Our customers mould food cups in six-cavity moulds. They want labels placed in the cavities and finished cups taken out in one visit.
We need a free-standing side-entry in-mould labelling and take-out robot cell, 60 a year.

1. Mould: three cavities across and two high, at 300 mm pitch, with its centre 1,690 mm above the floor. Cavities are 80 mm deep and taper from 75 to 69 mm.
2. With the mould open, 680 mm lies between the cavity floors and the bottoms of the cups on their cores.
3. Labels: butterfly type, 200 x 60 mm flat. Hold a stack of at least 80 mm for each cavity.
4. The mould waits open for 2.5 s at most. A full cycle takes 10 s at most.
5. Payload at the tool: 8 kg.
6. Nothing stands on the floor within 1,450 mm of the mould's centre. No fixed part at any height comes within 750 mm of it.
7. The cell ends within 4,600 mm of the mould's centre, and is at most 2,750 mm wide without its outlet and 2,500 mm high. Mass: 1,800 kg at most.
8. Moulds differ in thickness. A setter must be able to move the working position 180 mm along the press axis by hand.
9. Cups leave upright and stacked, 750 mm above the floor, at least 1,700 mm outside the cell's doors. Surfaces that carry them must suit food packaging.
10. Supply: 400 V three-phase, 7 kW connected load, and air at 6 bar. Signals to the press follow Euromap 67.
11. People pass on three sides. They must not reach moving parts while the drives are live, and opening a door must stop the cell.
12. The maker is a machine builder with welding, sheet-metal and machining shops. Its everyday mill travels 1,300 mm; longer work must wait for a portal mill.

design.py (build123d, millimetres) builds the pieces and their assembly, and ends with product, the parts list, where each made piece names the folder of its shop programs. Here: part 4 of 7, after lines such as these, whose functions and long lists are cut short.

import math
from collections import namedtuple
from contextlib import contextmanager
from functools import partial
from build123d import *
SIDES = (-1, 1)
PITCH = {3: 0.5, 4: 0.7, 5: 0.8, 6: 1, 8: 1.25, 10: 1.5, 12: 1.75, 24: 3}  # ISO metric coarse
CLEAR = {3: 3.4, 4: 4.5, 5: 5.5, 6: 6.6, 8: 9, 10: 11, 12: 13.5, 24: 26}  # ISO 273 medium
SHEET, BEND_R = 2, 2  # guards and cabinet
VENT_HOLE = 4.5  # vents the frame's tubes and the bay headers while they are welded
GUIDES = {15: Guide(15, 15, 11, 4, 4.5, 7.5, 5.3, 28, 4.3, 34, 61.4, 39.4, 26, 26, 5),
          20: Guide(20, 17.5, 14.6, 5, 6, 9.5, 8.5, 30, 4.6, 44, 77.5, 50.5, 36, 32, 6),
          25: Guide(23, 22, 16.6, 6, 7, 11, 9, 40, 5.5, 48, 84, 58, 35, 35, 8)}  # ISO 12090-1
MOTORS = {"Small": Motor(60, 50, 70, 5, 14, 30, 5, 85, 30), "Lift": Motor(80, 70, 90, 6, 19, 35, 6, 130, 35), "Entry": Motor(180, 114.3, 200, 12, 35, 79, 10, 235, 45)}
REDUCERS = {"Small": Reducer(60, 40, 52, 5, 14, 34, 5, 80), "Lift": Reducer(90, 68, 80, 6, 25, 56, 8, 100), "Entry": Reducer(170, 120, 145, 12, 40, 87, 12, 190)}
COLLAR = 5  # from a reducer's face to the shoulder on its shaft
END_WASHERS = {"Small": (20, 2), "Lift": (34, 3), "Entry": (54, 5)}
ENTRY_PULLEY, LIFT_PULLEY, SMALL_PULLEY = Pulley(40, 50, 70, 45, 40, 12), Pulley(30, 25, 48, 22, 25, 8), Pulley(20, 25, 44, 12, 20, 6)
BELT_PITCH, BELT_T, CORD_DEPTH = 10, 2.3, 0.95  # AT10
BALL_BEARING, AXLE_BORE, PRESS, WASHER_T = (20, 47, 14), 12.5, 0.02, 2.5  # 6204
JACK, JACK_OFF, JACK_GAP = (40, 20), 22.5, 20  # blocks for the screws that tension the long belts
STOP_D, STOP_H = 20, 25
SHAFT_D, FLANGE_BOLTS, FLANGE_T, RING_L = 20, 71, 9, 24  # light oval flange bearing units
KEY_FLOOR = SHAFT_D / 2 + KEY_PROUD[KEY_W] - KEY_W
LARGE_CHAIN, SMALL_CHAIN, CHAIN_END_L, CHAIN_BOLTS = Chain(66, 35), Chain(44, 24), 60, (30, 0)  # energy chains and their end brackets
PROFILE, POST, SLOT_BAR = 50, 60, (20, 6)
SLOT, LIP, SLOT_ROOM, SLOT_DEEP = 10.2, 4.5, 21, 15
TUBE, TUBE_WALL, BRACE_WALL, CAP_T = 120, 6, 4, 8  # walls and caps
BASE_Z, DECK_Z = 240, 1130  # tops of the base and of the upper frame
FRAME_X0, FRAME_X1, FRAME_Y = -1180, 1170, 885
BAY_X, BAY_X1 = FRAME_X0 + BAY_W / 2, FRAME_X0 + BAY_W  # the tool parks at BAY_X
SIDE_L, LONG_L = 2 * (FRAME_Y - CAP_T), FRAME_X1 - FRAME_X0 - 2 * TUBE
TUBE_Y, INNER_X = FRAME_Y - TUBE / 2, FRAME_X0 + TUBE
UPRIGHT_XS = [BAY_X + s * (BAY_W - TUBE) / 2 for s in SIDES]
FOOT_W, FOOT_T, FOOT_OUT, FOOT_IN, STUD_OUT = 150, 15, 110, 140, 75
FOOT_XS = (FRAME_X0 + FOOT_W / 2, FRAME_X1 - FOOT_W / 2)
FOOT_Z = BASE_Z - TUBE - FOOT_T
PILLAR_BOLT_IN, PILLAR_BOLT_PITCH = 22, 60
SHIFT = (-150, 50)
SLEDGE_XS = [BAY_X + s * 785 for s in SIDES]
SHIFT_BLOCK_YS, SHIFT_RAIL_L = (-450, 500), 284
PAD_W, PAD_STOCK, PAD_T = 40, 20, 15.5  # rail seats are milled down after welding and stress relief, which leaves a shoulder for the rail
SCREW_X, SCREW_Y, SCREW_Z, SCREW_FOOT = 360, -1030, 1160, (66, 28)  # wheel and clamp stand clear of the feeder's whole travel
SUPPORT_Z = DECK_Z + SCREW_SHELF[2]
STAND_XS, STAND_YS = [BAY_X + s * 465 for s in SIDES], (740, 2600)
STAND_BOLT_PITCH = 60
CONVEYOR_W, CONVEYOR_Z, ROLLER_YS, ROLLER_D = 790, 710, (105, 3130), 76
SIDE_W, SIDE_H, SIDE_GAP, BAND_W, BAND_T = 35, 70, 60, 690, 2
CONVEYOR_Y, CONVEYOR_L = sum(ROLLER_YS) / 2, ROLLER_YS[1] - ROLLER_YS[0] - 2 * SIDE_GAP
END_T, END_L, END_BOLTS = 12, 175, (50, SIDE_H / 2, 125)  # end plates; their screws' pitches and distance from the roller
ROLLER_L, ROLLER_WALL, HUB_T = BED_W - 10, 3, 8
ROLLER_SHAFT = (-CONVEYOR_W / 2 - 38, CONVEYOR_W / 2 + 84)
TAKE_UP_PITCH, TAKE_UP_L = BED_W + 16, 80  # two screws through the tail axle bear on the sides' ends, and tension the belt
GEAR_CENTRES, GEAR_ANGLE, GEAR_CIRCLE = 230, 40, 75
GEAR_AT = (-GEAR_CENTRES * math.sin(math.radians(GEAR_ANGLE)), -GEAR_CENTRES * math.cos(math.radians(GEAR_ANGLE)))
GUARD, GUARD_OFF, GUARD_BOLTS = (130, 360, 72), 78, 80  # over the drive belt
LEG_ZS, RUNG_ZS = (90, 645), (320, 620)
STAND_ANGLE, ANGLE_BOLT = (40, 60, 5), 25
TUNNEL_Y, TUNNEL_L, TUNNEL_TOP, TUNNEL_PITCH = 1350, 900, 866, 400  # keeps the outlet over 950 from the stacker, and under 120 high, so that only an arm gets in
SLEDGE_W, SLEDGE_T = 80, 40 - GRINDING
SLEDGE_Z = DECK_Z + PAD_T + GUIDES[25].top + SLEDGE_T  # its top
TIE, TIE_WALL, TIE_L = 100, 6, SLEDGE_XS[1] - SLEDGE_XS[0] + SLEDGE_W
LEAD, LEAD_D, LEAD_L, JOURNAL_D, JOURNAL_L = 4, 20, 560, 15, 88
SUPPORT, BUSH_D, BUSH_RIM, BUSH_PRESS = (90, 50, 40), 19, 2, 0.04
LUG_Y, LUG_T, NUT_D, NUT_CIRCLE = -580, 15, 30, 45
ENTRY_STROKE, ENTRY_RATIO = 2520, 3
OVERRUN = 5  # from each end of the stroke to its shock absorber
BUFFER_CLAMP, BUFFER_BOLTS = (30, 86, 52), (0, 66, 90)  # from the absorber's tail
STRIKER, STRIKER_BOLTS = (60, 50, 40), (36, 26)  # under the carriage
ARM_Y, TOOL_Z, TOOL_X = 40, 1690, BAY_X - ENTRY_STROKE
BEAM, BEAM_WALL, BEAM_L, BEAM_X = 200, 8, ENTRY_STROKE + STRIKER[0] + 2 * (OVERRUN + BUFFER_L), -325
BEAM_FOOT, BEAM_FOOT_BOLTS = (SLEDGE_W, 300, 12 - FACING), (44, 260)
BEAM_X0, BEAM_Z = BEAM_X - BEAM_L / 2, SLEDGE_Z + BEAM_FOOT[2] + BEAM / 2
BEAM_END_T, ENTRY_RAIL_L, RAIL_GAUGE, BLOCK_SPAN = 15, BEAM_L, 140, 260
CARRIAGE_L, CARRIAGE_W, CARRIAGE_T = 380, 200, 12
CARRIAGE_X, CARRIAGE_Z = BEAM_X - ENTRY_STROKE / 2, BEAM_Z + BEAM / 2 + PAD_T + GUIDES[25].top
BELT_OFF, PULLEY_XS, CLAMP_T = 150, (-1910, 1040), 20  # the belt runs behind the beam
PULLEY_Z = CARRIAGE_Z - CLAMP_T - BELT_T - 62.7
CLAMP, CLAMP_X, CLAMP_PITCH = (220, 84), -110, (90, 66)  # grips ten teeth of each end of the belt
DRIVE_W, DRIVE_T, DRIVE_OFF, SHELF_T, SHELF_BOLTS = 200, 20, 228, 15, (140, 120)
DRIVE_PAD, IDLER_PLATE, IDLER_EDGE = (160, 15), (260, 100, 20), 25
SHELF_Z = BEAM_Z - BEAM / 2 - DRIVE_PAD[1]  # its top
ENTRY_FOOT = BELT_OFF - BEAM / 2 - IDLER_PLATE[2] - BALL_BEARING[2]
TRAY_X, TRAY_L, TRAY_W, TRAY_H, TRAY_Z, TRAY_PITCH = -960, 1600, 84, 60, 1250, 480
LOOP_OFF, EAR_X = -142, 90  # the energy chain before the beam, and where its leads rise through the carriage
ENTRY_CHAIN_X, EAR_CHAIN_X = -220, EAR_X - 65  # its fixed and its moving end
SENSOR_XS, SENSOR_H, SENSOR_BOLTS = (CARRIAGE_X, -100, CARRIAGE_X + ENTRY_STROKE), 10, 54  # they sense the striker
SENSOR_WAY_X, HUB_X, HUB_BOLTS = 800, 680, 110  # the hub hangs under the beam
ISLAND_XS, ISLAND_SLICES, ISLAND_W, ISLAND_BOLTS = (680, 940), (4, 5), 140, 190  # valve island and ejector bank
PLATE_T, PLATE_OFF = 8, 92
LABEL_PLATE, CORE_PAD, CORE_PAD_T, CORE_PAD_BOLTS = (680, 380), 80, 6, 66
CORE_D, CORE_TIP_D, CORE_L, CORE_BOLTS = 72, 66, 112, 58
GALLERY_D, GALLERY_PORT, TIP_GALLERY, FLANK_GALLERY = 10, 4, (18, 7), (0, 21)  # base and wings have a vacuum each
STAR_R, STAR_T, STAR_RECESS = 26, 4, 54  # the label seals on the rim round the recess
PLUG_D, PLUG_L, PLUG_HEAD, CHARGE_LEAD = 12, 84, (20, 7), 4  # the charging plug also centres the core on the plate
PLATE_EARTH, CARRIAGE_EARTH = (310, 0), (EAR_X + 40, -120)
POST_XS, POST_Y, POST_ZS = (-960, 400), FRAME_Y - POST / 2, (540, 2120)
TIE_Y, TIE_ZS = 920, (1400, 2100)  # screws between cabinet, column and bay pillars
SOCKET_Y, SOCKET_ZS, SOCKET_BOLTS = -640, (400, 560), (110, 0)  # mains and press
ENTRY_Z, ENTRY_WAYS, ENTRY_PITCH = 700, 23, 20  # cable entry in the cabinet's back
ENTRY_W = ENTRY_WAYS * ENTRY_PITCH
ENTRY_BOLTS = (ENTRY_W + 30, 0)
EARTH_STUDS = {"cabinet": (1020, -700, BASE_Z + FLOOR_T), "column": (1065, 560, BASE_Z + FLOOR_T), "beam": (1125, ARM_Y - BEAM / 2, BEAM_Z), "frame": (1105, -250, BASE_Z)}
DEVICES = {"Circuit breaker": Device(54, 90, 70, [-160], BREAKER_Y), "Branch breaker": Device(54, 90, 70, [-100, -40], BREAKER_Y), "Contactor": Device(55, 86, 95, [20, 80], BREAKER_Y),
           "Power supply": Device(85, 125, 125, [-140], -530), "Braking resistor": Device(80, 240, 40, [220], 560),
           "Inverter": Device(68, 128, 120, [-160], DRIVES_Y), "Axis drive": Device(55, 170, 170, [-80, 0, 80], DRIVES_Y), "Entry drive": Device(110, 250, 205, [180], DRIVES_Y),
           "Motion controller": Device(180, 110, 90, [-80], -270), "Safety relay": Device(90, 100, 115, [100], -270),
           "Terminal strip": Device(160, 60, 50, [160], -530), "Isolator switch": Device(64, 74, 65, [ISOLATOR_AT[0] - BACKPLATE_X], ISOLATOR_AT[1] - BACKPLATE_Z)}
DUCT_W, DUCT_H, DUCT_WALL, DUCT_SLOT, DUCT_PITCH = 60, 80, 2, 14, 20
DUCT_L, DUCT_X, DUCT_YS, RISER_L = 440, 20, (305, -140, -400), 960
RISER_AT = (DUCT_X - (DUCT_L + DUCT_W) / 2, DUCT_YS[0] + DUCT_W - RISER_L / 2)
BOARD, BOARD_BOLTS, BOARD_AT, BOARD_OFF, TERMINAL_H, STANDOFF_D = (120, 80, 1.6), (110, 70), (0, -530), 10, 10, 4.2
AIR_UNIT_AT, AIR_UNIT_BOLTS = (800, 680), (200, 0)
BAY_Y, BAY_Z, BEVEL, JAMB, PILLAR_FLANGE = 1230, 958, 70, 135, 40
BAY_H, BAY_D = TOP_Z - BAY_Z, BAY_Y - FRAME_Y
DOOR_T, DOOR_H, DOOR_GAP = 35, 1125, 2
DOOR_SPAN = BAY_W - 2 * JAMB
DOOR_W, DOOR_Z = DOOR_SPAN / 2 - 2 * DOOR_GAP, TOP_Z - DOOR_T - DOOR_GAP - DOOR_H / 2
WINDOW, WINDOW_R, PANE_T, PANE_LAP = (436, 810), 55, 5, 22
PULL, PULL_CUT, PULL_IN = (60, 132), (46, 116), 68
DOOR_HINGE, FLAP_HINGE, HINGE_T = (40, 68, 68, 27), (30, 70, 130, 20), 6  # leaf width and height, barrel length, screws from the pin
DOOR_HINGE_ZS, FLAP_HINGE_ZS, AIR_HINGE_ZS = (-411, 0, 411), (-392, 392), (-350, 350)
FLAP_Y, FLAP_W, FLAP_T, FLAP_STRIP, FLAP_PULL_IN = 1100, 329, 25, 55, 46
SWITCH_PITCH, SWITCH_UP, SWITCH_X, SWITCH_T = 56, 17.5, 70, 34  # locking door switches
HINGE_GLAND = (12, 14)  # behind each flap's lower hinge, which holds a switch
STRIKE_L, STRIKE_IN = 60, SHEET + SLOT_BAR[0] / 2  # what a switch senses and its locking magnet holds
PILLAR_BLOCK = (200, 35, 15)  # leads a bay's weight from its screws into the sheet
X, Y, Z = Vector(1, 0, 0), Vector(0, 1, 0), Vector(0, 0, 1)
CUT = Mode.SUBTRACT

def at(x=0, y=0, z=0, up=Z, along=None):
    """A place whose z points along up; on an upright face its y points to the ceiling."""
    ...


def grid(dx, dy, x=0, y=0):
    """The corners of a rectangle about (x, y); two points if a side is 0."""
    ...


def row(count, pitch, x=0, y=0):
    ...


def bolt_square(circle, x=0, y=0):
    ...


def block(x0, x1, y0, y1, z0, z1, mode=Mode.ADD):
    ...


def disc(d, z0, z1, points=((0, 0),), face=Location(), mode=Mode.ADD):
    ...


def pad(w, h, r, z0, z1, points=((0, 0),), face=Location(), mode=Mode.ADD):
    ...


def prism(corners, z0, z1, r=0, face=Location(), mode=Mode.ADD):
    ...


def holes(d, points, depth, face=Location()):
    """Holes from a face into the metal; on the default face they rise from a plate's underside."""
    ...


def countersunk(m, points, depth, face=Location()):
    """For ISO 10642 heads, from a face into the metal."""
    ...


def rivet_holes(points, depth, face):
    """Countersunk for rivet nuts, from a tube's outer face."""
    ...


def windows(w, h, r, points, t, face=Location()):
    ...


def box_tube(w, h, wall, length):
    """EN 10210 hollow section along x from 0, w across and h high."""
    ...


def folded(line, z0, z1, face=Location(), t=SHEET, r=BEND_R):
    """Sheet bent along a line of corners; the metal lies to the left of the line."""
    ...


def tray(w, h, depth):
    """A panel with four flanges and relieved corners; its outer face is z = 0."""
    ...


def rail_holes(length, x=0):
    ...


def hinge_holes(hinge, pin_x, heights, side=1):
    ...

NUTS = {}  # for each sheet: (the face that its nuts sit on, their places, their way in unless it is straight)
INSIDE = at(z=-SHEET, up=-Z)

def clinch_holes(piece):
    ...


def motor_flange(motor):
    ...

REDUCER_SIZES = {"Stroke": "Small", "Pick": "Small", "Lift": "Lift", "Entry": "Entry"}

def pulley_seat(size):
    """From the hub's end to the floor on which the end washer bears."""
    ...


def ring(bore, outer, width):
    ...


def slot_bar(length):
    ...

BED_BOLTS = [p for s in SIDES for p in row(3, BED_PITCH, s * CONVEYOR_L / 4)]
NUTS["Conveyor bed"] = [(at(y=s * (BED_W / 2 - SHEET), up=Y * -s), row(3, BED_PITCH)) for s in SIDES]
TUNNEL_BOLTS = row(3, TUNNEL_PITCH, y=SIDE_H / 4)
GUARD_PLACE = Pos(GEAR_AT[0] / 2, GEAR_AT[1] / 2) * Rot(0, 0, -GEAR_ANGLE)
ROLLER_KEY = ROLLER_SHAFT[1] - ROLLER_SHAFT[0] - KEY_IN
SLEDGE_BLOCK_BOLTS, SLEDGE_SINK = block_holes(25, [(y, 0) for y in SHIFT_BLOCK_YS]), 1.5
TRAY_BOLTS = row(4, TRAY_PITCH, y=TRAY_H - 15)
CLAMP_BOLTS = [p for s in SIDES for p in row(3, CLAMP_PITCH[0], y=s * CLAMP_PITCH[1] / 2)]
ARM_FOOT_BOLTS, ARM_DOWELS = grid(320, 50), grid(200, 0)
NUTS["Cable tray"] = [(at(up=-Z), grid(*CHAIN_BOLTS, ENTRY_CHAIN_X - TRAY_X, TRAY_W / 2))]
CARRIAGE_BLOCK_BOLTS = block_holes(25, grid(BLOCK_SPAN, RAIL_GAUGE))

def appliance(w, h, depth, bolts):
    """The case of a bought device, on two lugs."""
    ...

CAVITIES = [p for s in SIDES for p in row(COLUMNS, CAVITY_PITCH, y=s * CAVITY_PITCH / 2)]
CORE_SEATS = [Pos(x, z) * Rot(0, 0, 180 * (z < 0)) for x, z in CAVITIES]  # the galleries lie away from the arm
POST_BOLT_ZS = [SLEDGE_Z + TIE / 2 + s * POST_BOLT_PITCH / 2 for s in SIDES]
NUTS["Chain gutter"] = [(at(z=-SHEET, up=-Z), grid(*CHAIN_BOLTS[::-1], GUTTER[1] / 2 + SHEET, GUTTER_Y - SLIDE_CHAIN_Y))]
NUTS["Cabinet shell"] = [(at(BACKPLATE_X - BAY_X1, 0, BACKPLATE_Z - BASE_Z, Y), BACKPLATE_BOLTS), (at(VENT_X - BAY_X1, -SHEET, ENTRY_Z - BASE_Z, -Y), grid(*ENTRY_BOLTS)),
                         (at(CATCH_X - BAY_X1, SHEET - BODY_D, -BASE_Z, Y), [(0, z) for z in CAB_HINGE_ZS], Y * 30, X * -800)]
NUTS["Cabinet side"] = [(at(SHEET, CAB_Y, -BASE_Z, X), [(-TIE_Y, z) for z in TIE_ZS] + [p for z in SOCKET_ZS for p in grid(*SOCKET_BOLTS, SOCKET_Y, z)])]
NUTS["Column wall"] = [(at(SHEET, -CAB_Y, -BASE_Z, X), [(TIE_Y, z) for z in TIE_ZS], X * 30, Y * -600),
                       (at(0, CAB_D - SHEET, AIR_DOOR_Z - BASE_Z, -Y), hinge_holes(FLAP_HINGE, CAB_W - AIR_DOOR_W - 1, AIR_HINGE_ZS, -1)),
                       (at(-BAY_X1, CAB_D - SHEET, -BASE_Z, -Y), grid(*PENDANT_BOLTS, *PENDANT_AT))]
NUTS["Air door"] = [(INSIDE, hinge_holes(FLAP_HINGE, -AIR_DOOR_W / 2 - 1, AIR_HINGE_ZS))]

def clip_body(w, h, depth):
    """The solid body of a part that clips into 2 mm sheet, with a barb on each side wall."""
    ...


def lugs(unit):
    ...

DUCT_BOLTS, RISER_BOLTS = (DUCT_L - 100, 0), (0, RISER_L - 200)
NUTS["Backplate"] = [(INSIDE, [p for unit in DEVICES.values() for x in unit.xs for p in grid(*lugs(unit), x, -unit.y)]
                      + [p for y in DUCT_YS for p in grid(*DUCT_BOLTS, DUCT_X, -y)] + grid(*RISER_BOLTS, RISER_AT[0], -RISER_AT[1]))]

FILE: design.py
def device(name):
    unit = DEVICES[name]
    with BuildPart() as case:
        appliance(unit.w, unit.h, unit.depth, lugs(unit))
        holes(5, [p for s in SIDES for p in row(min(unit.w // 14, 12), 12, y=s * (unit.h / 2 - 8))], -6, at(z=unit.depth))  # terminal screws
    return case.part


(make_circuit_breaker, make_branch_breaker, make_contactor, make_power_supply, make_braking_resistor, make_inverter, make_axis_drive, make_entry_drive,
 make_motion_controller, make_safety_relay, make_terminal_strip, make_isolator_switch) = [partial(device, name) for name in DEVICES]


def make_wiring_duct():  # the ducts' clip-on lids are left off
    with BuildPart() as duct:
        block(-DUCT_L / 2, DUCT_L / 2, -DUCT_W / 2, DUCT_W / 2, 0, DUCT_H)
        block(-DUCT_L / 2, DUCT_L / 2, DUCT_WALL - DUCT_W / 2, DUCT_W / 2 - DUCT_WALL, 3, DUCT_H, CUT)
        with Locations(*[(x, 0, DUCT_H / 2 + 8) for x, _ in row(DUCT_L // DUCT_PITCH - 1, DUCT_PITCH)]):
            Box(DUCT_SLOT, DUCT_W, DUCT_H, mode=CUT)
        holes(CLEAR[5], grid(*DUCT_BOLTS), 3)
    return duct.part


def make_riser_duct():
    with BuildPart() as duct:
        block(-DUCT_W / 2, DUCT_W / 2, -RISER_L / 2, RISER_L / 2, 0, DUCT_H)
        block(DUCT_WALL - DUCT_W / 2, DUCT_W / 2 - DUCT_WALL, -RISER_L / 2, RISER_L / 2, 3, DUCT_H, CUT)
        pad(DUCT_W, DUCT_W, 1, 3, DUCT_H, [(DUCT_W / 2, y - RISER_AT[1]) for y in DUCT_YS], mode=CUT)
        holes(CLEAR[5], grid(*RISER_BOLTS), 3)
    return duct.part


def make_valve_board():
    with BuildPart() as board:
        block(-BOARD[0] / 2, BOARD[0] / 2, -BOARD[1] / 2, BOARD[1] / 2, 0, BOARD[2])
        holes(3.2, grid(*BOARD_BOLTS), BOARD[2])
    return board.part


def make_board_standoff():
    return ring(3, STANDOFF_D, SHEET + BOARD_OFF)


def make_cable_entry():
    with BuildPart() as plate:
        appliance(ENTRY_W + 16, 50, 15, ENTRY_BOLTS)
        holes(15, row(ENTRY_WAYS, ENTRY_PITCH), 15)
    return plate.part


def make_mains_inlet():  # IEC 60309, 32 A, five poles
    with BuildPart() as inlet:
        appliance(90, 90, 20, SOCKET_BOLTS)
        disc(70, 20, 75)
        disc(63.4, 30, 75, mode=CUT)
        with Locations((0, 0, 50)), PolarLocations(15, 5, 270):
            Cylinder(3, 40)
    return inlet.part


def make_press_socket():  # Euromap 67, 50 poles
    with BuildPart() as socket:
        appliance(90, 56, 28, SOCKET_BOLTS)
        holes(2, [p for y in (-14, -7, 0, 7, 14) for p in row(10, 7, y=y)], -10, at(z=28))
    return socket.part


def make_air_unit():
    with BuildPart() as unit:
        appliance(180, 70, 20, AIR_UNIT_BOLTS)
        disc(50, 20, 130, grid(120, 0))  # filter bowl and silencer
        pad(180, 62, 6, 130, 190)
        disc(44, 190, 250)  # regulator knob
        pad(30, 44, 3, 190, 240, [(60, 0)])  # coil of the dump valve
        disc(50, 31, 58, [(0, 160)], at(up=Y))  # gauge
        holes(13, [(0, 160)], 14, at(-90, up=X))  # G1/4 inlet
    return unit.part


# ---- Bays
PILLAR_NUTS = hinge_holes(DOOR_HINGE, JAMB + 1, DOOR_HINGE_ZS, -1)
NUTS["Left pillar"] = [(at(0, SHEET, DOOR_Z - BAY_Z, Y, X), PILLAR_NUTS)]
NUTS["Right pillar"] = [(at(0, SHEET, DOOR_Z - BAY_Z, Y), PILLAR_NUTS)]
NUTS["Bay door"] = [(INSIDE, hinge_holes(DOOR_HINGE, -DOOR_W / 2 - 1, DOOR_HINGE_ZS))]
NUTS["Flap strip"] = [(at(0, SHEET, 0, Y, X), hinge_holes(FLAP_HINGE, -FLAP_STRIP - 1, FLAP_HINGE_ZS))]
NUTS["Flap"] = [(INSIDE, hinge_holes(FLAP_HINGE, -FLAP_W / 2 - 1, FLAP_HINGE_ZS))]


def make_left_pillar():
    with BuildPart() as pillar:
        folded([(PILLAR_FLANGE, BAY_D), (0, BAY_D), (0, BEVEL), (BEVEL, 0), (JAMB, 0), (JAMB, DOOR_T)], 0, BAY_H)
        clinch_holes("Left pillar")
        holes(CLEAR[8], grid(0, PILLAR_BOLT_PITCH, PILLAR_BOLT_IN, DECK_Z - TUBE / 2 - BAY_Z), SHEET, at(y=BAY_D, up=-Y))
        holes(CLEAR[6], [(BAY_Y - TIE_Y, z - BAY_Z) for z in TIE_ZS], SHEET, at(up=X))
    return pillar.part


def make_right_pillar():
    with BuildPart() as pillar:
        add(make_left_pillar())
        mirror(about=Plane.YZ, mode=Mode.REPLACE)
    return pillar.part


def make_pillar_block():
    length, w, t = PILLAR_BLOCK
    with BuildPart() as bar:
        block(-length / 2, length / 2, -w / 2, w / 2, 0, t)
        holes(CLEAR[8], grid(PILLAR_BOLT_PITCH, 0), t)
    return bar.part


def make_strike_plate():
    with BuildPart() as bar:
        slot_bar(STRIKE_L)
    return bar.part


def make_pillar_rim():
    knee = BEVEL + SHEET * math.tan(math.radians(22.5))
    with BuildPart() as rim:
        prism([(SHEET, BAY_D - SHEET), (SHEET, knee), (knee, SHEET), (JAMB - SHEET, SHEET), (JAMB - SHEET, DOOR_T), (BEVEL + 16, DOOR_T),
               (PILLAR_FLANGE, BEVEL + 11), (PILLAR_FLANGE, BAY_D - SHEET)], 0, SHEET, 3)
    return rim.part


def make_bay_header():
    with BuildPart() as tube:
        box_tube(DOOR_T, DOOR_T, SHEET, DOOR_SPAN)
        holes(VENT_HOLE, [(200, 0)], -DOOR_T / 2)
    return tube.part


def make_bay_sill():
    with BuildPart() as tube:
        box_tube(DOOR_T, DOOR_T, SHEET, DOOR_SPAN)
        rivet_holes([p for s in SIDES for p in grid(SWITCH_PITCH, 0, DOOR_SPAN / 2 + s * SWITCH_X)], DOOR_T / 2, at(y=DOOR_T / 2, up=-Y))
    return tube.part


def make_bay_door():
    with BuildPart() as door:
        tray(DOOR_W, DOOR_H, DOOR_T)
        windows(*WINDOW, WINDOW_R, [(0, 0)], -SHEET)
        windows(*PULL_CUT, 2, [(DOOR_W / 2 - PULL_IN, 0)], -SHEET)
        clinch_holes("Bay door")
    return door.part


def make_bay_pane():
    with BuildPart() as pane:
        pad(WINDOW[0] + 2 * PANE_LAP, WINDOW[1] + 2 * PANE_LAP, WINDOW_R, 0, PANE_T)
    return pane.part


def make_flap_strip():
    with BuildPart() as strip:
        folded([(-FLAP_STRIP, 0), (0, 0), (0, 30)], -BAY_H / 2, BAY_H / 2)
        clinch_holes("Flap strip")
        holes(HINGE_GLAND[0] + 1, [(FLAP_HINGE[3] - FLAP_STRIP - 1, z) for z in FLAP_HINGE_ZS], -SHEET, at(up=-Y))
    return strip.part


def make_flap():
    with BuildPart() as flap:
        tray(FLAP_W, BAY_H, FLAP_T)
        windows(*PULL_CUT, 2, [(FLAP_W / 2 - FLAP_PULL_IN, 0)], -SHEET)
        clinch_holes("Flap")
    return flap.part


def make_flush_pull():
    with BuildPart() as pull:
        pad(*PULL, 8, 0, 3)
        chamfer(pull.edges().group_by(Axis.Z)[-1], 1.5)
        clip_body(PULL_CUT[0] - 0.4, PULL_CUT[1] - 0.4, 20)
        pad(PULL_CUT[0] - 4, PULL_CUT[1] - 4, 2, -18, 0, mode=CUT)
        pad(PULL_CUT[0] - 12, PULL_CUT[1] - 8, 4, 0, 3, [(-3, 0)], mode=CUT)
    return pull.part


def hinge_leaf(hinge, side):
    """The leaf on the frame (side -1) has the outer knuckles and the pin; the other has the middle knuckle."""
    w, h, barrel, _ = hinge
    pin = at(z=HINGE_T, up=Y)
    with BuildPart() as leaf:
        pad(w, h, 3, 0, HINGE_T, [(side * w / 2, 0)])
        if side < 0:
            disc(2 * HINGE_T - 0.4, -barrel / 2, barrel / 2, face=pin)
            block(-HINGE_T - 0.3, HINGE_T, -16.1, 16.1, 0, 2 * HINGE_T, CUT)
            disc(6, -17, 17, face=pin)
        else:
            for s in SIDES:
                block(0, HINGE_T + 0.3, s * 16, s * h, 0, HINGE_T, CUT)
            disc(2 * HINGE_T - 0.4, -16, 16, face=pin)
            disc(6.1, -16, 16, face=pin, mode=CUT)
        countersunk(5, hinge_holes(hinge, 0, [0], side), HINGE_T, at(z=HINGE_T, up=-Z))
    return leaf.part


def make_door_hinge_base():
    return hinge_leaf(DOOR_HINGE, -1)


def make_door_hinge_leaf():
    return hinge_leaf(DOOR_HINGE, 1)


def make_flap_hinge_base():
    return hinge_leaf(FLAP_HINGE, -1)


def make_flap_hinge_leaf():
    return hinge_leaf(FLAP_HINGE, 1)


def make_switch_hinge_base():
    with BuildPart() as base:
        add(hinge_leaf(FLAP_HINGE, -1))
        disc(HINGE_GLAND[0], -HINGE_GLAND[1], 0, [(-FLAP_HINGE[3], 0)])
    return base.part


def make_switch_hinge_leaf():
    return hinge_leaf(FLAP_HINGE, 1)


def make_door_switch():
    with BuildPart() as switch:
        pad(76, 46, 3, 0, SWITCH_T, [(0, -13)])
        holes(CLEAR[5], grid(SWITCH_PITCH, 0), SWITCH_T)
    return switch.part


# ---- The order of assembly. Each put() places copies, and notes their body, their joins and the way they come in.
PLACES, BODIES, JOINS, JOINTS, STOPS, SCREWS = {}, {"frame": []}, [], [], [], {}
BENCHES = [[]]
SCREW_KINDS = {"Cap": "ISO4762", "Flat": "ISO10642", "Set": "ISO4026", "Hex": "ISO4017"}


def xyz(v):
    return [round(c, 4) + 0 for c in v]


def way_of(place, local=Z):
    return (place * Pos(local)).position - place.position


def copy_of(piece, body, place):
    PLACES.setdefault(piece, []).append(place)
    name = f"{piece}-{len(PLACES[piece])}"
    BODIES.setdefault(body, []).append(name)
    return name


def step(names, way, travel, **how):
    """The way is a direction, or a list of moves from the place outward."""
    way = {"path": [xyz(move) for move in way]} if isinstance(way, list) else {"from": xyz(way), "travel": travel}
    BENCHES[-1].append({"put": names, **way, **how} if any("put" in earlier for earlier in BENCHES[-1]) else {"put": names})


def put(piece, body, place, way=None, travel=150, **joins):
    """One copy; it comes along its own z unless a way is given."""
    name = copy_of(piece, body, place)
    step([name], way_of(place) if way is None else way, travel)
    for kind, others in joins.items():
        JOINS.extend([name, other, kind] for other in ([others] if isinstance(others, str) else others))
    return name


def put_all(piece, body, places, travel=60, path=None):
    names = [copy_of(piece, body, place) for place in places]
    step(names, path or way_of(places[0]), travel)
    return names


def put_unit(parts, place, way=None, travel=150):
    """The parts of one bought unit: (piece, body) or (piece, body, place within the unit)."""
    names = [copy_of(piece, body, place * own[0] if own else place) for piece, body, *own in parts]
    step(names, way_of(place) if way is None else way, travel)
    return names


def screws(m, length, body, face, points, kind="Cap", path=None):
    """Screws whose heads bear on a face; those in metal go in with medium thread-locker"""
    piece = f"{kind} screw M{m}x{length}"
    SCREWS[piece] = {"bought": f"{SCREW_KINDS[kind]} M{m}x{length}", "finish": "blackened steel"}
    return put_all(piece, body, [face * Pos(x, y) for x, y in points], length + 25, path)


@contextmanager
def aside(group, way=Z, travel=600, **how):
    """What is put inside is built on a bench, and then brought in as one."""
    BENCHES.append([])
    yield
    steps = BENCHES.pop()
    BENCHES[-1].append({"group": group, "steps": steps})
    step(["@" + group], way, travel, **how)


def put_sheet(piece, body, place, way=None, nuts="Clinch nut", **joins):
    """A sheet, with its nuts pressed in first."""
    with aside(f"{piece.lower()} {len(PLACES.get(piece, [])) + 1} with nuts", way_of(place) if way is None else way, 150):
        name = put(piece, body, place, **joins)
        for face, points, *path in NUTS[piece]:
            JOINS.extend([one, name, "press"] for one in put_all(nuts, body, [place * face * Pos(*p) for p in points], path=path))
    return name


def rivet_nuts(tube, face, points):
    JOINS.extend([one, tube, "crimp"] for one in put_all("Rivet nut", "frame", [face * Pos(*p) for p in points], 30))


def joint(name, kind, on, point, axis, span=None, moves=None, **more):
    JOINTS.append({"name": name, "type": kind, "on": on, "moves": moves or name, "at": xyz(point), "axis": xyz(axis), **({"range": list(span)} if span else {}), **more})


def stop(name, value, *pair):
    STOPS.append({"joint": name, "at": value, "between": list(pair)})


def copies(piece, shape):
    return [place * shape for place in PLACES[piece]]


COUPLES, DRIVES, LOOPS, FOLLOWERS, SPRINGS = [], [], [], [], []


def couple(follows, drive, pair, **how):
    COUPLES.append({"follows": follows, "drive": drive, "between": list(pair), **how})


def drive(name, by, rated, peak, speed, **more):
    DRIVES.append({"joint": name, "by": list(by), "rated": rated, "peak": peak, "speed": speed, **more})


def fit_rail(piece, size, length, body, place, screw):
    g = GUIDES[size]
    name = put(piece, body, place)
    screws(g.m, screw, body, place * Pos(0, 0, g.h - g.sink), rail_holes(length))
    return name


def slide_on(piece, body, place, length, xs):
    """Blocks, pushed on over the rail's -x end."""
    return [put(piece, body, place * Pos(x, 0), way_of(place, -X), x + length / 2 + 50) for x in sorted(xs, reverse=True)]


def hammer_nuts(body, face, points):
    """Nuts under the lips of slots that run along the face's x."""
    for point in points:
        place = face * Pos(*point, -LIP)
        step([copy_of("Hammer nut", body, place)], way_of(face), 30, turn={"at": xyz(place.position), "axis": xyz(way_of(face)), "angle": 90})


def profile_bolt(body, point, side, a=PROFILE, length=50):
    return screws(8, length, body, at(*(Vector(point) + side * (a / 2 - SLOT_DEEP)), side), [(0, 0)])


def fit_servo(axis, ratio, body, output, place, plate, screw):
    """Reducer and motor behind a plate; the rotor follows the output's joint."""
    size, rotor = REDUCER_SIZES[axis], f"{axis.lower()} rotor"
    r, m = REDUCERS[size], MOTORS[size]
    with aside(f"{axis.lower()} servo", way_of(place, -Z), r.shaft_l + 20):
        _, shaft, sun = put_unit([(f"{axis} reducer", body), (f"{axis} output", output), (f"{axis} sun", rotor)], place)
        motor = put_unit([(f"{size} motor", body), (f"{size} rotor", rotor)], place * Pos(0, 0, -r.length), way_of(place, -Z))
        screws(m.m, {5: 20, 6: 25, 12: 45}[m.m], body, place * at(z=-r.length - motor_flange(m), up=-Z), bolt_square(m.circle))
    screws(r.m, screw, body, place * Pos(0, 0, plate), bolt_square(r.circle))
    joint(rotor, "hinge", body, (place * Pos(0, 0, -r.length)).position, [abs(c) for c in way_of(place)])
    couple(rotor, output, (sun, shaft), ratio=ratio, unit=True)
    return motor


def retain(size, body, place, screw):
    """The washer and screw on the end of a reducer's shaft."""
    seat = place * Pos(0, 0, COLLAR + pulley_seat(size))
    put(f"{size} end washer", body, seat, travel=40)
    screws(REDUCERS[size].m, screw, body, seat * Pos(0, 0, END_WASHERS[size][1]), [(0, 0)])


def fit_idler(axis, body, place, foot, screw):
    wheel, width = f"{axis.lower()} idler", BALL_BEARING[2]
    with aside(wheel, way_of(place), 100):
        pulley = put(f"{axis} idler", wheel, place * Pos(0, 0, foot + width))
        rings = [put_unit([("Bearing inner ring", body), ("Bearing outer ring", wheel)], place * Pos(0, 0, foot + k * width)) for k in range(2)]
        put("Bore circlip", wheel, place * Pos(0, 0, foot + 2 * width), travel=50, snap=pulley)
        put(f"{axis} axle", body, place, way_of(place, -Z), press=[inner for inner, _ in rings])
        JOINS.extend([outer, pulley, "press"] for _, outer in rings)
    put("Plain washer", body, place * Pos(0, 0, foot + 2 * width), travel=50)
    screws(12, screw, body, place * Pos(0, 0, foot + 2 * width + WASHER_T), [(0, 0)])
    joint(wheel, "hinge", body, (place * Pos(0, 0, foot + width)).position, Y)
    return pulley


def flange_bearing(body, shaft_body, place):
    put_unit([("Flange housing", body), ("Flange insert", shaft_body)], place, travel=100)
    screws(8, 20, body, place * Pos(0, 0, FLANGE_T), grid(FLANGE_BOLTS, 0))


def lock_bearing(shaft_body, place):
    screws(5, 5, shaft_body, place * at(0, -SHAFT_D / 2 - 5, RING_L - 4, -Y), [(0, 0)], "Set")


def small_pulley(body, place):
    pulley = put("Small pulley", body, place, travel=80)
    screws(6, 12, body, place * at(0, -SHAFT_D / 2 - 12, SMALL_PULLEY.hub_l / 2, -Y), [(0, 0)], "Set")
    return pulley


def jack_screw(body, tip):
    """Tensions a belt; its tip pushes along the place's -z."""
    put("Lock nut", body, tip * Pos(0, 0, JACK_GAP + JACK[1]), travel=30)
    screws(10, 60, body, tip * Pos(0, 0, 60), [(0, 0)], "Hex")


def stop_posts(body, face, points):
    posts = put_all("Stop post", body, [face * Pos(*p) for p in points], 40)
    screws(8, 35, body, face * Pos(0, 0, STOP_H), points)
    return posts


def washered_screws(body, face, points, length=25, path=None):
    put_all("Wide washer", body, [face * Pos(*p) for p in points], path=path)
    screws(6, length, body, face * Pos(0, 0, 1.6), points, path=path)


def fit_key(body, shaft, x):
    put("Parallel key", body, shaft * Pos(x, 0, KEY_FLOOR), travel=20)


def fit_guard(piece, body, face, points):
    put_all("Guard spacer", body, [face * Pos(*p) for p in points])
    put(piece, body, face * Pos(0, 0, GUARD_OFF + SHEET))
    screws(6, 90, body, face * Pos(0, 0, GUARD_OFF + SHEET), points)


def fit_tees(body, places, toward):
    """One hose runs through the tees, and ends in an elbow at that end of the upper row."""
    *tees, last = sorted(places, key=lambda place: (round(place.position.Z), place.position.dot(toward)))
    put_all("Vacuum tee", body, tees)
    put("Vacuum elbow", body, at(*last.position, way_of(last), toward), travel=60)


def lay_belt(piece, body, place):
    """An open belt is threaded round its pulleys; an endless one is really slipped on together with them"""
    name = copy_of(piece, body, place)
    BENCHES[-1].append({"put": [name], "in_place": "threaded"})
    return name


def build_frame():
    z, top = BASE_Z - TUBE / 2, DECK_Z - TUBE / 2
    ends = [put("Side tube", "frame", at(UPRIGHT_XS[0], -SIDE_L / 2, z, along=Y))]
    longs = [put(piece, "frame", at(INNER_X, y, z), weld=ends[0]) for piece, y in (("Front tube", -TUBE_Y), ("Middle tube", 0), ("Rear tube", TUBE_Y))]
    ends.append(put("End tube", "frame", at(FRAME_X1 - TUBE / 2, -SIDE_L / 2, z, along=Y), weld=longs))
    for s in SIDES:
        put("Cross tube", "frame", at(UPRIGHT_XS[1], s * TUBE / 2, z, along=Y * s), weld=[longs[1], longs[1 + s]])
        for tube, x, foot_x, out in zip(ends, (UPRIGHT_XS[0], FRAME_X1 - TUBE / 2), FOOT_XS, SIDES):
            cap = put("Tube cap", "frame", at(x, s * SIDE_L / 2, z, Y * s), weld=tube)
            plate = put("Foot plate", "frame", at(foot_x, s * FRAME_Y, FOOT_Z, along=X * -s), Y * s, 300, weld=tube)
            for side in SIDES:
                place = at(foot_x + side * (FOOT_W - FOOT_T) / 2 - s * FOOT_T / 2, s * FRAME_Y, BASE_Z - TUBE, X * s)
                put("Gusset", "frame", place, Y * s, weld=[plate, cap if side == out else longs[1 + s]])
    decks = []
    for x, sledge_x, out in zip(UPRIGHT_XS, SLEDGE_XS, SIDES):
        posts = [put("Upright", "frame", at(x, s * TUBE_Y, BASE_Z, -Y, Z), Z, weld=ends[0] if out < 0 else longs[1 + s]) for s in SIDES]
        decks.append(put("Side tube", "frame", at(x, -SIDE_L / 2, top, along=Y), weld=posts))
        for s in SIDES:
            put("Deck cap", "frame", at(x, s * SIDE_L / 2, top, Y * s, X * out), weld=decks[-1])
        for y in SHIFT_BLOCK_YS:
            put("Rail pad", "frame", at(sledge_x, y + sum(SHIFT) / 2, DECK_Z, along=Y), weld=decks[-1])
    front = put("Deck tube", "frame", at(INNER_X, -TUBE_Y, top), weld=decks)
    put("Screw shelf", "frame", at(SCREW_X, SCREW_Y, DECK_Z), weld=front)
    put("Earth stud", "frame", at(*EARTH_STUDS["frame"]), weld=ends[1])  # stud-welded after the stress relief
    for x in FOOT_XS:
        for s in SIDES:
            put_unit([("Mount pad", "frame"), ("Mount stud", "frame")], at(x, s * (FRAME_Y + STUD_OUT)), -Z)
            for k in range(2):
                put("Mount nut", "frame", at(x, s * (FRAME_Y + STUD_OUT), FOOT_Z + FOOT_T + k * 21.5))

def build_conveyor():
    half = CONVEYOR_W / 2
    for name, y in zip(("near stand", "far stand"), STAND_YS):
        with aside(name, [Y * -60, Z * 1300]):
            for z in RUNG_ZS:
                put("Stand rung", "frame", at(STAND_XS[0] + PROFILE / 2, y, z))
            for x, s in zip(STAND_XS, SIDES):
                put("Stand leg", "frame", at(x, y, LEG_ZS[0], X * s, Z))
                put("Stand foot", "frame", at(x, y), -Z)
                for z in RUNG_ZS:
                    profile_bolt("frame", (x, y, z), X * s)
    screws(6, 45, "frame", at(0, STAND_YS[0] - PROFILE / 2 + SLOT_DEEP, BASE_Z - TUBE / 2, -Y), [p for x in STAND_XS for p in grid(0, STAND_BOLT_PITCH, x)])

    with aside("conveyor", Z, 900):
        for s in SIDES:
            put_sheet("Conveyor bed", "frame", at(BAY_X, CONVEYOR_Y + s * CONVEYOR_L / 4, CONVEYOR_Z, along=Y), nuts="Hard clinch nut")
        head, tail = [at(BAY_X, y, CONVEYOR_Z, X) for y in ROLLER_YS]
        axle = at(BAY_X + ROLLER_SHAFT[0], ROLLER_YS[0], CONVEYOR_Z, Y, X)
        with aside("drive roller", -Y):
            shaft = put("Roller shaft", "conveyor", axle)
            hubs = [put("Roller hub", "conveyor", head * Pos(0, 0, s * (ROLLER_L / 2 - HUB_T) - HUB_T / 2), X * s, weld=shaft) for s in SIDES]
            drum = put("Roller tube", "conveyor", head * Pos(0, 0, -ROLLER_L / 2), travel=900, weld=hubs)
        roller, _ = put_unit([("Tail roller", "tail roller"), ("Tail axle", "frame")], tail, Y)
        band = lay_belt("Conveyor belt", "frame", head)
        for s, piece in zip(SIDES, ("Head plate", "Gearmotor plate")):
            put("Conveyor side", "frame", at(BAY_X + s * (half - SIDE_W / 2), CONVEYOR_Y + s * CONVEYOR_L / 2, CONVEYOR_Z, along=Y * -s), X * s)
            screws(5, 40, "frame", at(BAY_X + s * half, CONVEYOR_Y, CONVEYOR_Z, X * s), BED_BOLTS, "Flat")
            ends = [at(BAY_X + s * half, y, CONVEYOR_Z, X * s, way) for y, way in zip(ROLLER_YS, (Y, -Y))]
            for plate, end in zip((piece, "Tail plate"), ends):
                hammer_nuts("frame", end, grid(*END_BOLTS))
                put(plate, "frame", end)
                screws(6, 25, "frame", end * Pos(0, 0, END_T), grid(*END_BOLTS))
            flange_bearing("frame", "conveyor", ends[0] * Pos(0, 0, END_T))
            lock_bearing("conveyor", ends[0] * Pos(0, 0, END_T))
            screws(8, 25, "frame", ends[1] * Pos(0, 0, END_T), [(0, 0)])
        screws(8, TAKE_UP_L, "frame", tail * at(TAKE_UP_L - SIDE_GAP, up=X), grid(0, TAKE_UP_PITCH), "Hex")
        gear = head * Pos(*GEAR_AT, half)
        motor = put_unit([("Gearmotor", "frame"), ("Gearmotor shaft", "conveyor gear")], gear, -X)
        washered_screws("frame", gear * Pos(0, 0, END_T), bolt_square(GEAR_CIRCLE))
        fit_key("conveyor", axle, ROLLER_KEY)
        hub = END_T + RING_L + 4
        pulleys = [small_pulley("conveyor gear", gear * Pos(0, 0, hub)), small_pulley("conveyor", head * Pos(0, 0, half + hub))]
        belt = lay_belt("Conveyor drive belt", "frame", gear * Pos(0, 0, hub + SMALL_PULLEY.hub_l + 3 + SMALL_PULLEY.belt / 2) * Rot(0, 0, 90 - GEAR_ANGLE))
        fit_guard("Belt guard", "frame", head * GUARD_PLACE * Pos(0, 0, half + END_T), grid(0, GUARD_BOLTS))
    for y in STAND_YS:
        for s in SIDES:
            foot, side = at(BAY_X + s * (half + ANGLE_BOLT), y, LEG_ZS[1]), at(BAY_X + s * half, y, CONVEYOR_Z - SIDE_H / 4, X * s)
            for face in (foot, side):
                hammer_nuts("frame", face, [(0, 0)])
            put("Stand angle", "frame", at(BAY_X + s * half, y, LEG_ZS[1], along=Y * -s))
            for face in (foot, side):
                screws(6, 16, "frame", face * Pos(0, 0, STAND_ANGLE[2]), [(0, 0)])
    for s in SIDES:
        hammer_nuts("frame", at(BAY_X + s * half, TUNNEL_Y, CONVEYOR_Z, X * s), TUNNEL_BOLTS)
    put("Outlet tunnel", "frame", at(BAY_X, TUNNEL_Y, CONVEYOR_Z))
    for s in SIDES:
        screws(6, 12, "frame", at(BAY_X + s * (half + SHEET), TUNNEL_Y, CONVEYOR_Z, X * s), TUNNEL_BOLTS)
    for name, place in (("conveyor", head), ("tail roller", tail), ("conveyor gear", gear)):
        joint(name, "hinge", "frame", place.position, -X)
    couple("tail roller", "conveyor", (roller, drum), belt=band)
    couple("conveyor gear", "conveyor", pulleys, belt=belt)
    drive("conveyor", motor, 24, 45, 280)


def build_shift():
    body = "frame shift"
    for x in SLEDGE_XS:
        for y in SHIFT_BLOCK_YS:
            seat = at(x, y + sum(SHIFT) / 2, DECK_Z + PAD_T, along=Y)
            fit_rail("Shift rail", 25, SHIFT_RAIL_L, "frame", seat, 25)
            block_, = slide_on("Large block", body, seat, SHIFT_RAIL_L, [-sum(SHIFT) / 2])
            posts = stop_posts("frame", seat, grid(SHIFT_RAIL_L + STOP_D, 0))
    with aside("sledge"):
        tie = put("Sledge tie", body, at(BAY_X - TIE_L / 2, FRAME_Y + TIE / 2, SLEDGE_Z + TIE / 2))
        for x in POST_XS:
            for z in POST_BOLT_ZS:
                put("Tie sleeve", body, at(x, FRAME_Y, z, Y), weld=tie)
        bars = [put("Sledge bar", body, at(x, 0, SLEDGE_Z, along=Y), -Z, weld=tie) for x in SLEDGE_XS]
        put("Nut lug", body, at(SCREW_X, LUG_Y + LUG_T, SCREW_Z, -Y), -X, weld=bars[1])
    for x in SLEDGE_XS:
        screws(6, 45, body, at(x, 0, SLEDGE_Z - SLEDGE_SINK, along=Y), SLEDGE_BLOCK_BOLTS, "Flat")
    nut_face, half = at(SCREW_X, LUG_Y + LUG_T, SCREW_Z, Y), SUPPORT[1] / 2
    shoulder = SCREW_Y + half + BUSH_RIM
    pair = put_unit([("Lead screw", "shift screw", Pos(0, 0, shoulder - LUG_Y - LUG_T)), ("Lead nut", body)], nut_face, travel=400)
    screws(6, 25, body, nut_face * Pos(0, 0, 10), bolt_square(NUT_CIRCLE))
    with aside("screw support", -Y, 200):
        support = put("Screw support", "frame", at(SCREW_X, SCREW_Y, SUPPORT_Z))
        for s in SIDES:
            put("Flanged bush", "frame", at(SCREW_X, SCREW_Y + s * half, SCREW_Z, Y * s), press=support)
    screws(6, 50, "frame", at(SCREW_X, SCREW_Y, SUPPORT_Z + SUPPORT[2]), grid(*SCREW_FOOT))
    wheel = at(SCREW_X, SCREW_Y - half - BUSH_RIM - 0.1, SCREW_Z, -Y, Z)
    put("Handwheel", "shift screw", wheel)
    screws(6, 10, "shift screw", wheel * at(JOURNAL_D / 2 + 9.98, 0, 12, X), [(0, 0)], "Set")
    lever = put("Clamp lever", "shift clamp", at(SCREW_X, SCREW_Y, SCREW_Z + JOURNAL_D / 2 - 0.02, along=Y - X))
    joint(body, "slide", "frame", (BAY_X, 0, SLEDGE_Z - SLEDGE_T), Y, SHIFT, after={"shift clamp": 90}, holds_by=pair)
    joint("shift screw", "hinge", "frame", (SCREW_X, SCREW_Y, SCREW_Z), Y)
    # A quarter turn frees the lead screw; nothing keeps the lever from being screwed right out
    joint("shift clamp", "screw", "frame", (SCREW_X, SCREW_Y, SUPPORT_Z + SUPPORT[2]), Z, (0, 90), pitch=PITCH[8], holds_by=[lever, pair[0]])
    couple("shift screw", body, pair, ratio=-360 / LEAD, unit=True)
    for end, post in zip(SHIFT, posts):
        stop(body, end, block_, post)


def build_entry():
    body, top, front = "frame shift", BEAM_Z + BEAM / 2, ARM_Y - BEAM / 2
    tail, span = at(PULLEY_XS[0], ARM_Y + BEAM / 2, PULLEY_Z, Y), (-OVERRUN, ENTRY_STROKE + OVERRUN)
    jack = at(PULLEY_XS[1] - DRIVE_W / 2, ARM_Y + SHELF_BOLTS[1] / 2, SHELF_Z - SHELF_T / 2, -X, Y)
    with aside("beam"):
        beam = put("Entry beam", body, at(BEAM_X0, ARM_Y, BEAM_Z))
        for x, s in zip(SLEDGE_XS, SIDES):
            put("Beam foot", body, at(x, ARM_Y, SLEDGE_Z), -Z, weld=beam)
            put("Rail seat", body, at(BEAM_X, ARM_Y + s * RAIL_GAUGE / 2, top), weld=beam)
            put("Beam end", body, at(BEAM_X + s * BEAM_L / 2, ARM_Y, BEAM_Z, X * s), weld=beam)
        put("Entry idler plate", body, tail, weld=beam)
        put("Drive pad", body, at(PULLEY_XS[1], ARM_Y, SHELF_Z), -Z, weld=beam)
        put("Jack block", body, jack * Pos(0, 0, JACK_GAP), -Z, weld=beam)
        put("Earth stud", body, at(*EARTH_STUDS["beam"], -Y), weld=beam)  # stud-welded after the stress relief
        put("Grommet", body, at(SENSOR_WAY_X, ARM_Y, BEAM_Z - BEAM / 2, -Z), snap=beam)  # after painting
    buffers = []
    for x, s in zip(SLEDGE_XS, SIDES):
        screws(12, 30, body, at(x, ARM_Y, SLEDGE_Z + BEAM_FOOT[2]), grid(*BEAM_FOOT_BOLTS))
        seat = at(BEAM_X, ARM_Y + s * RAIL_GAUGE / 2, top + PAD_T)
        fit_rail("Entry rail", 25, ENTRY_RAIL_L, body, seat, 25)
        slide_on("Entry block", "entry", seat, ENTRY_RAIL_L, [p[0] for p in grid(BLOCK_SPAN, 0, CARRIAGE_X - BEAM_X)])
        end = at(BEAM_X + s * BEAM_L / 2, ARM_Y, top, along=X * -s)
        buffers.append(put("Entry buffer", body, end))
        screws(8, 50, body, end * Pos(0, 0, BUFFER_CLAMP[2] - 10), grid(*BUFFER_BOLTS))
    put_sheet("Cable tray", body, at(TRAY_X, front, TRAY_Z), -Y)
    screws(6, 12, body, at(TRAY_X, front - SHEET, TRAY_Z, -Y), TRAY_BOLTS)
    mount("Entry chain", body, at(ENTRY_CHAIN_X, ARM_Y + LOOP_OFF, TRAY_Z + SHEET, along=-X), CHAIN_BOLTS)
    for x in SENSOR_XS:
        mount("Proximity switch", body, at(x, ARM_Y, top), (0, SENSOR_BOLTS))
    mount("Sensor hub", body, at(HUB_X, ARM_Y, top - BEAM, -Z), (HUB_BOLTS, 0))
    for piece, x in zip(("Valve island", "Ejector bank"), ISLAND_XS):
        mount(piece, body, at(x, front, BEAM_Z, -Y), (ISLAND_BOLTS, 0))

    idler = fit_idler("Entry", body, tail * Pos(0, 0, IDLER_PLATE[2]), ENTRY_FOOT, 65)
    face, under = at(PULLEY_XS[1], ARM_Y + DRIVE_OFF, PULLEY_Z, -Y, -X), at(PULLEY_XS[1], ARM_Y, SHELF_Z - SHELF_T)
    with aside("entry drive", Y, 400):
        shelf = put("Drive shelf", body, under)
        plate = put("Drive plate", body, face * Rot(0, 0, 180), Z, weld=shelf)
        for s in SIDES:
            put("Gusset", body, under * at(s * (DRIVE_W - FOOT_T) / 2 - FOOT_T / 2, DRIVE_OFF, SHELF_T, X), Y, weld=[shelf, plate])
        motor = fit_servo("Entry", ENTRY_RATIO, body, "entry pulley", face, DRIVE_T, 40)
        pulley = put("Entry pulley", "entry pulley", face * Pos(0, 0, COLLAR))
        retain("Entry", "entry pulley", face, 30)
    put_all("Plain washer", body, [under * at(*p, up=-Z) for p in grid(*SHELF_BOLTS)])
    screws(12, 30, body, under * at(z=-WASHER_T, up=-Z), grid(*SHELF_BOLTS))
    belt = lay_belt("Entry belt", body, at(PULLEY_XS[0], ARM_Y + BELT_OFF, PULLEY_Z, -Y))
    jack_screw(body, jack)

    deck = at(CARRIAGE_X, ARM_Y, CARRIAGE_Z)
    clamp = put("Entry belt clamp", "entry", deck * Pos(CLAMP_X, BELT_OFF, -CLAMP_T - BELT_T), Y)
    put("Belt spacer", "entry", deck * Pos(CLAMP_X, BELT_OFF, -CLAMP_T))
    with aside("carriage", travel=200):
        carriage = put("Carriage", "entry", deck)
        striker = put("Striker", "entry", deck, -Z)
        screws(8, 30, "entry", deck * Pos(0, 0, CARRIAGE_T), grid(*STRIKER_BOLTS))
        mount("Large chain end", "entry", deck * at(EAR_CHAIN_X, LOOP_OFF, 0, -Z, -X), CHAIN_BOLTS)
        put("Earth screw", "entry", deck * at(*CARRIAGE_EARTH, CARRIAGE_T, along=-Y), travel=30)
    screws(6, 18, "entry", deck * Pos(0, 0, CARRIAGE_T), CARRIAGE_BLOCK_BOLTS)
    screws(6, 45, "entry", deck * Pos(CLAMP_X, BELT_OFF, CARRIAGE_T), CLAMP_BOLTS)
    for point in ARM_DOWELS:
        put("Dowel", "entry", deck * Pos(*point), press=carriage)
    joint("entry", "slide", body, deck.position, X, span)
    joint("entry pulley", "hinge", body, face.position, Y)
    couple("entry pulley", "entry", (pulley, clamp), ratio=360 / (ENTRY_PULLEY.teeth * BELT_PITCH), belt=belt)
    couple("entry idler", "entry pulley", (idler, pulley), belt=belt)
    for end, buffer_ in zip(span, buffers):
        stop("entry", end, striker, buffer_)
    drive("entry", motor, 650, 1950, 6000, brake=True)  # 14.3 N m x 3 x 0.97 on a pitch radius of 63.7; 2700 rpm


def mount(piece, body, place, bolts, *more):
    """A bought device on its two lugs; more are the other parts of the same unit."""
    put_unit([(one, body) for one in (piece, *more)], place, travel=80)
    screws(5, 10, body, place * Pos(0, 0, 3), grid(*bolts))


def fit_cores(body, face):
    seats = [face * seat for seat in CORE_SEATS]
    put_all("Charge plug", body, seats, path=[way_of(face, -Z) * (PLUG_L + 20)])
    for k, seat in enumerate(seats):
        with aside(f"core {k + 1}", way_of(face), PLUG_L + 20):
            put("Dummy core", body, seat)
            put("Core pad", body, seat, way_of(face, -Z), 20)
            screws(5, 16, body, seat * at(up=-Z), grid(CORE_BOLTS, 0), "Flat")
    screws(4, 14, body, face * Pos(0, 0, CORE_PAD_T), [p for c in CAVITIES for p in grid(CORE_PAD_BOLTS, CORE_PAD_BOLTS, *c)])
    put_all("Core sleeve", body, seats, CORE_L)
    for k, seat in enumerate(seats):
        put("Black electrode" if k == 1 else "Star electrode", body, seat * Pos(0, 0, CORE_L - STAR_T))
    screws(4, 35, body, face * Pos(0, 0, CORE_L), CAVITIES, "Flat")
    for gallery in (TIP_GALLERY, FLANK_GALLERY):
        fit_tees(body, [seat * at(*gallery, -PLATE_T, -Z) for seat in seats], X)
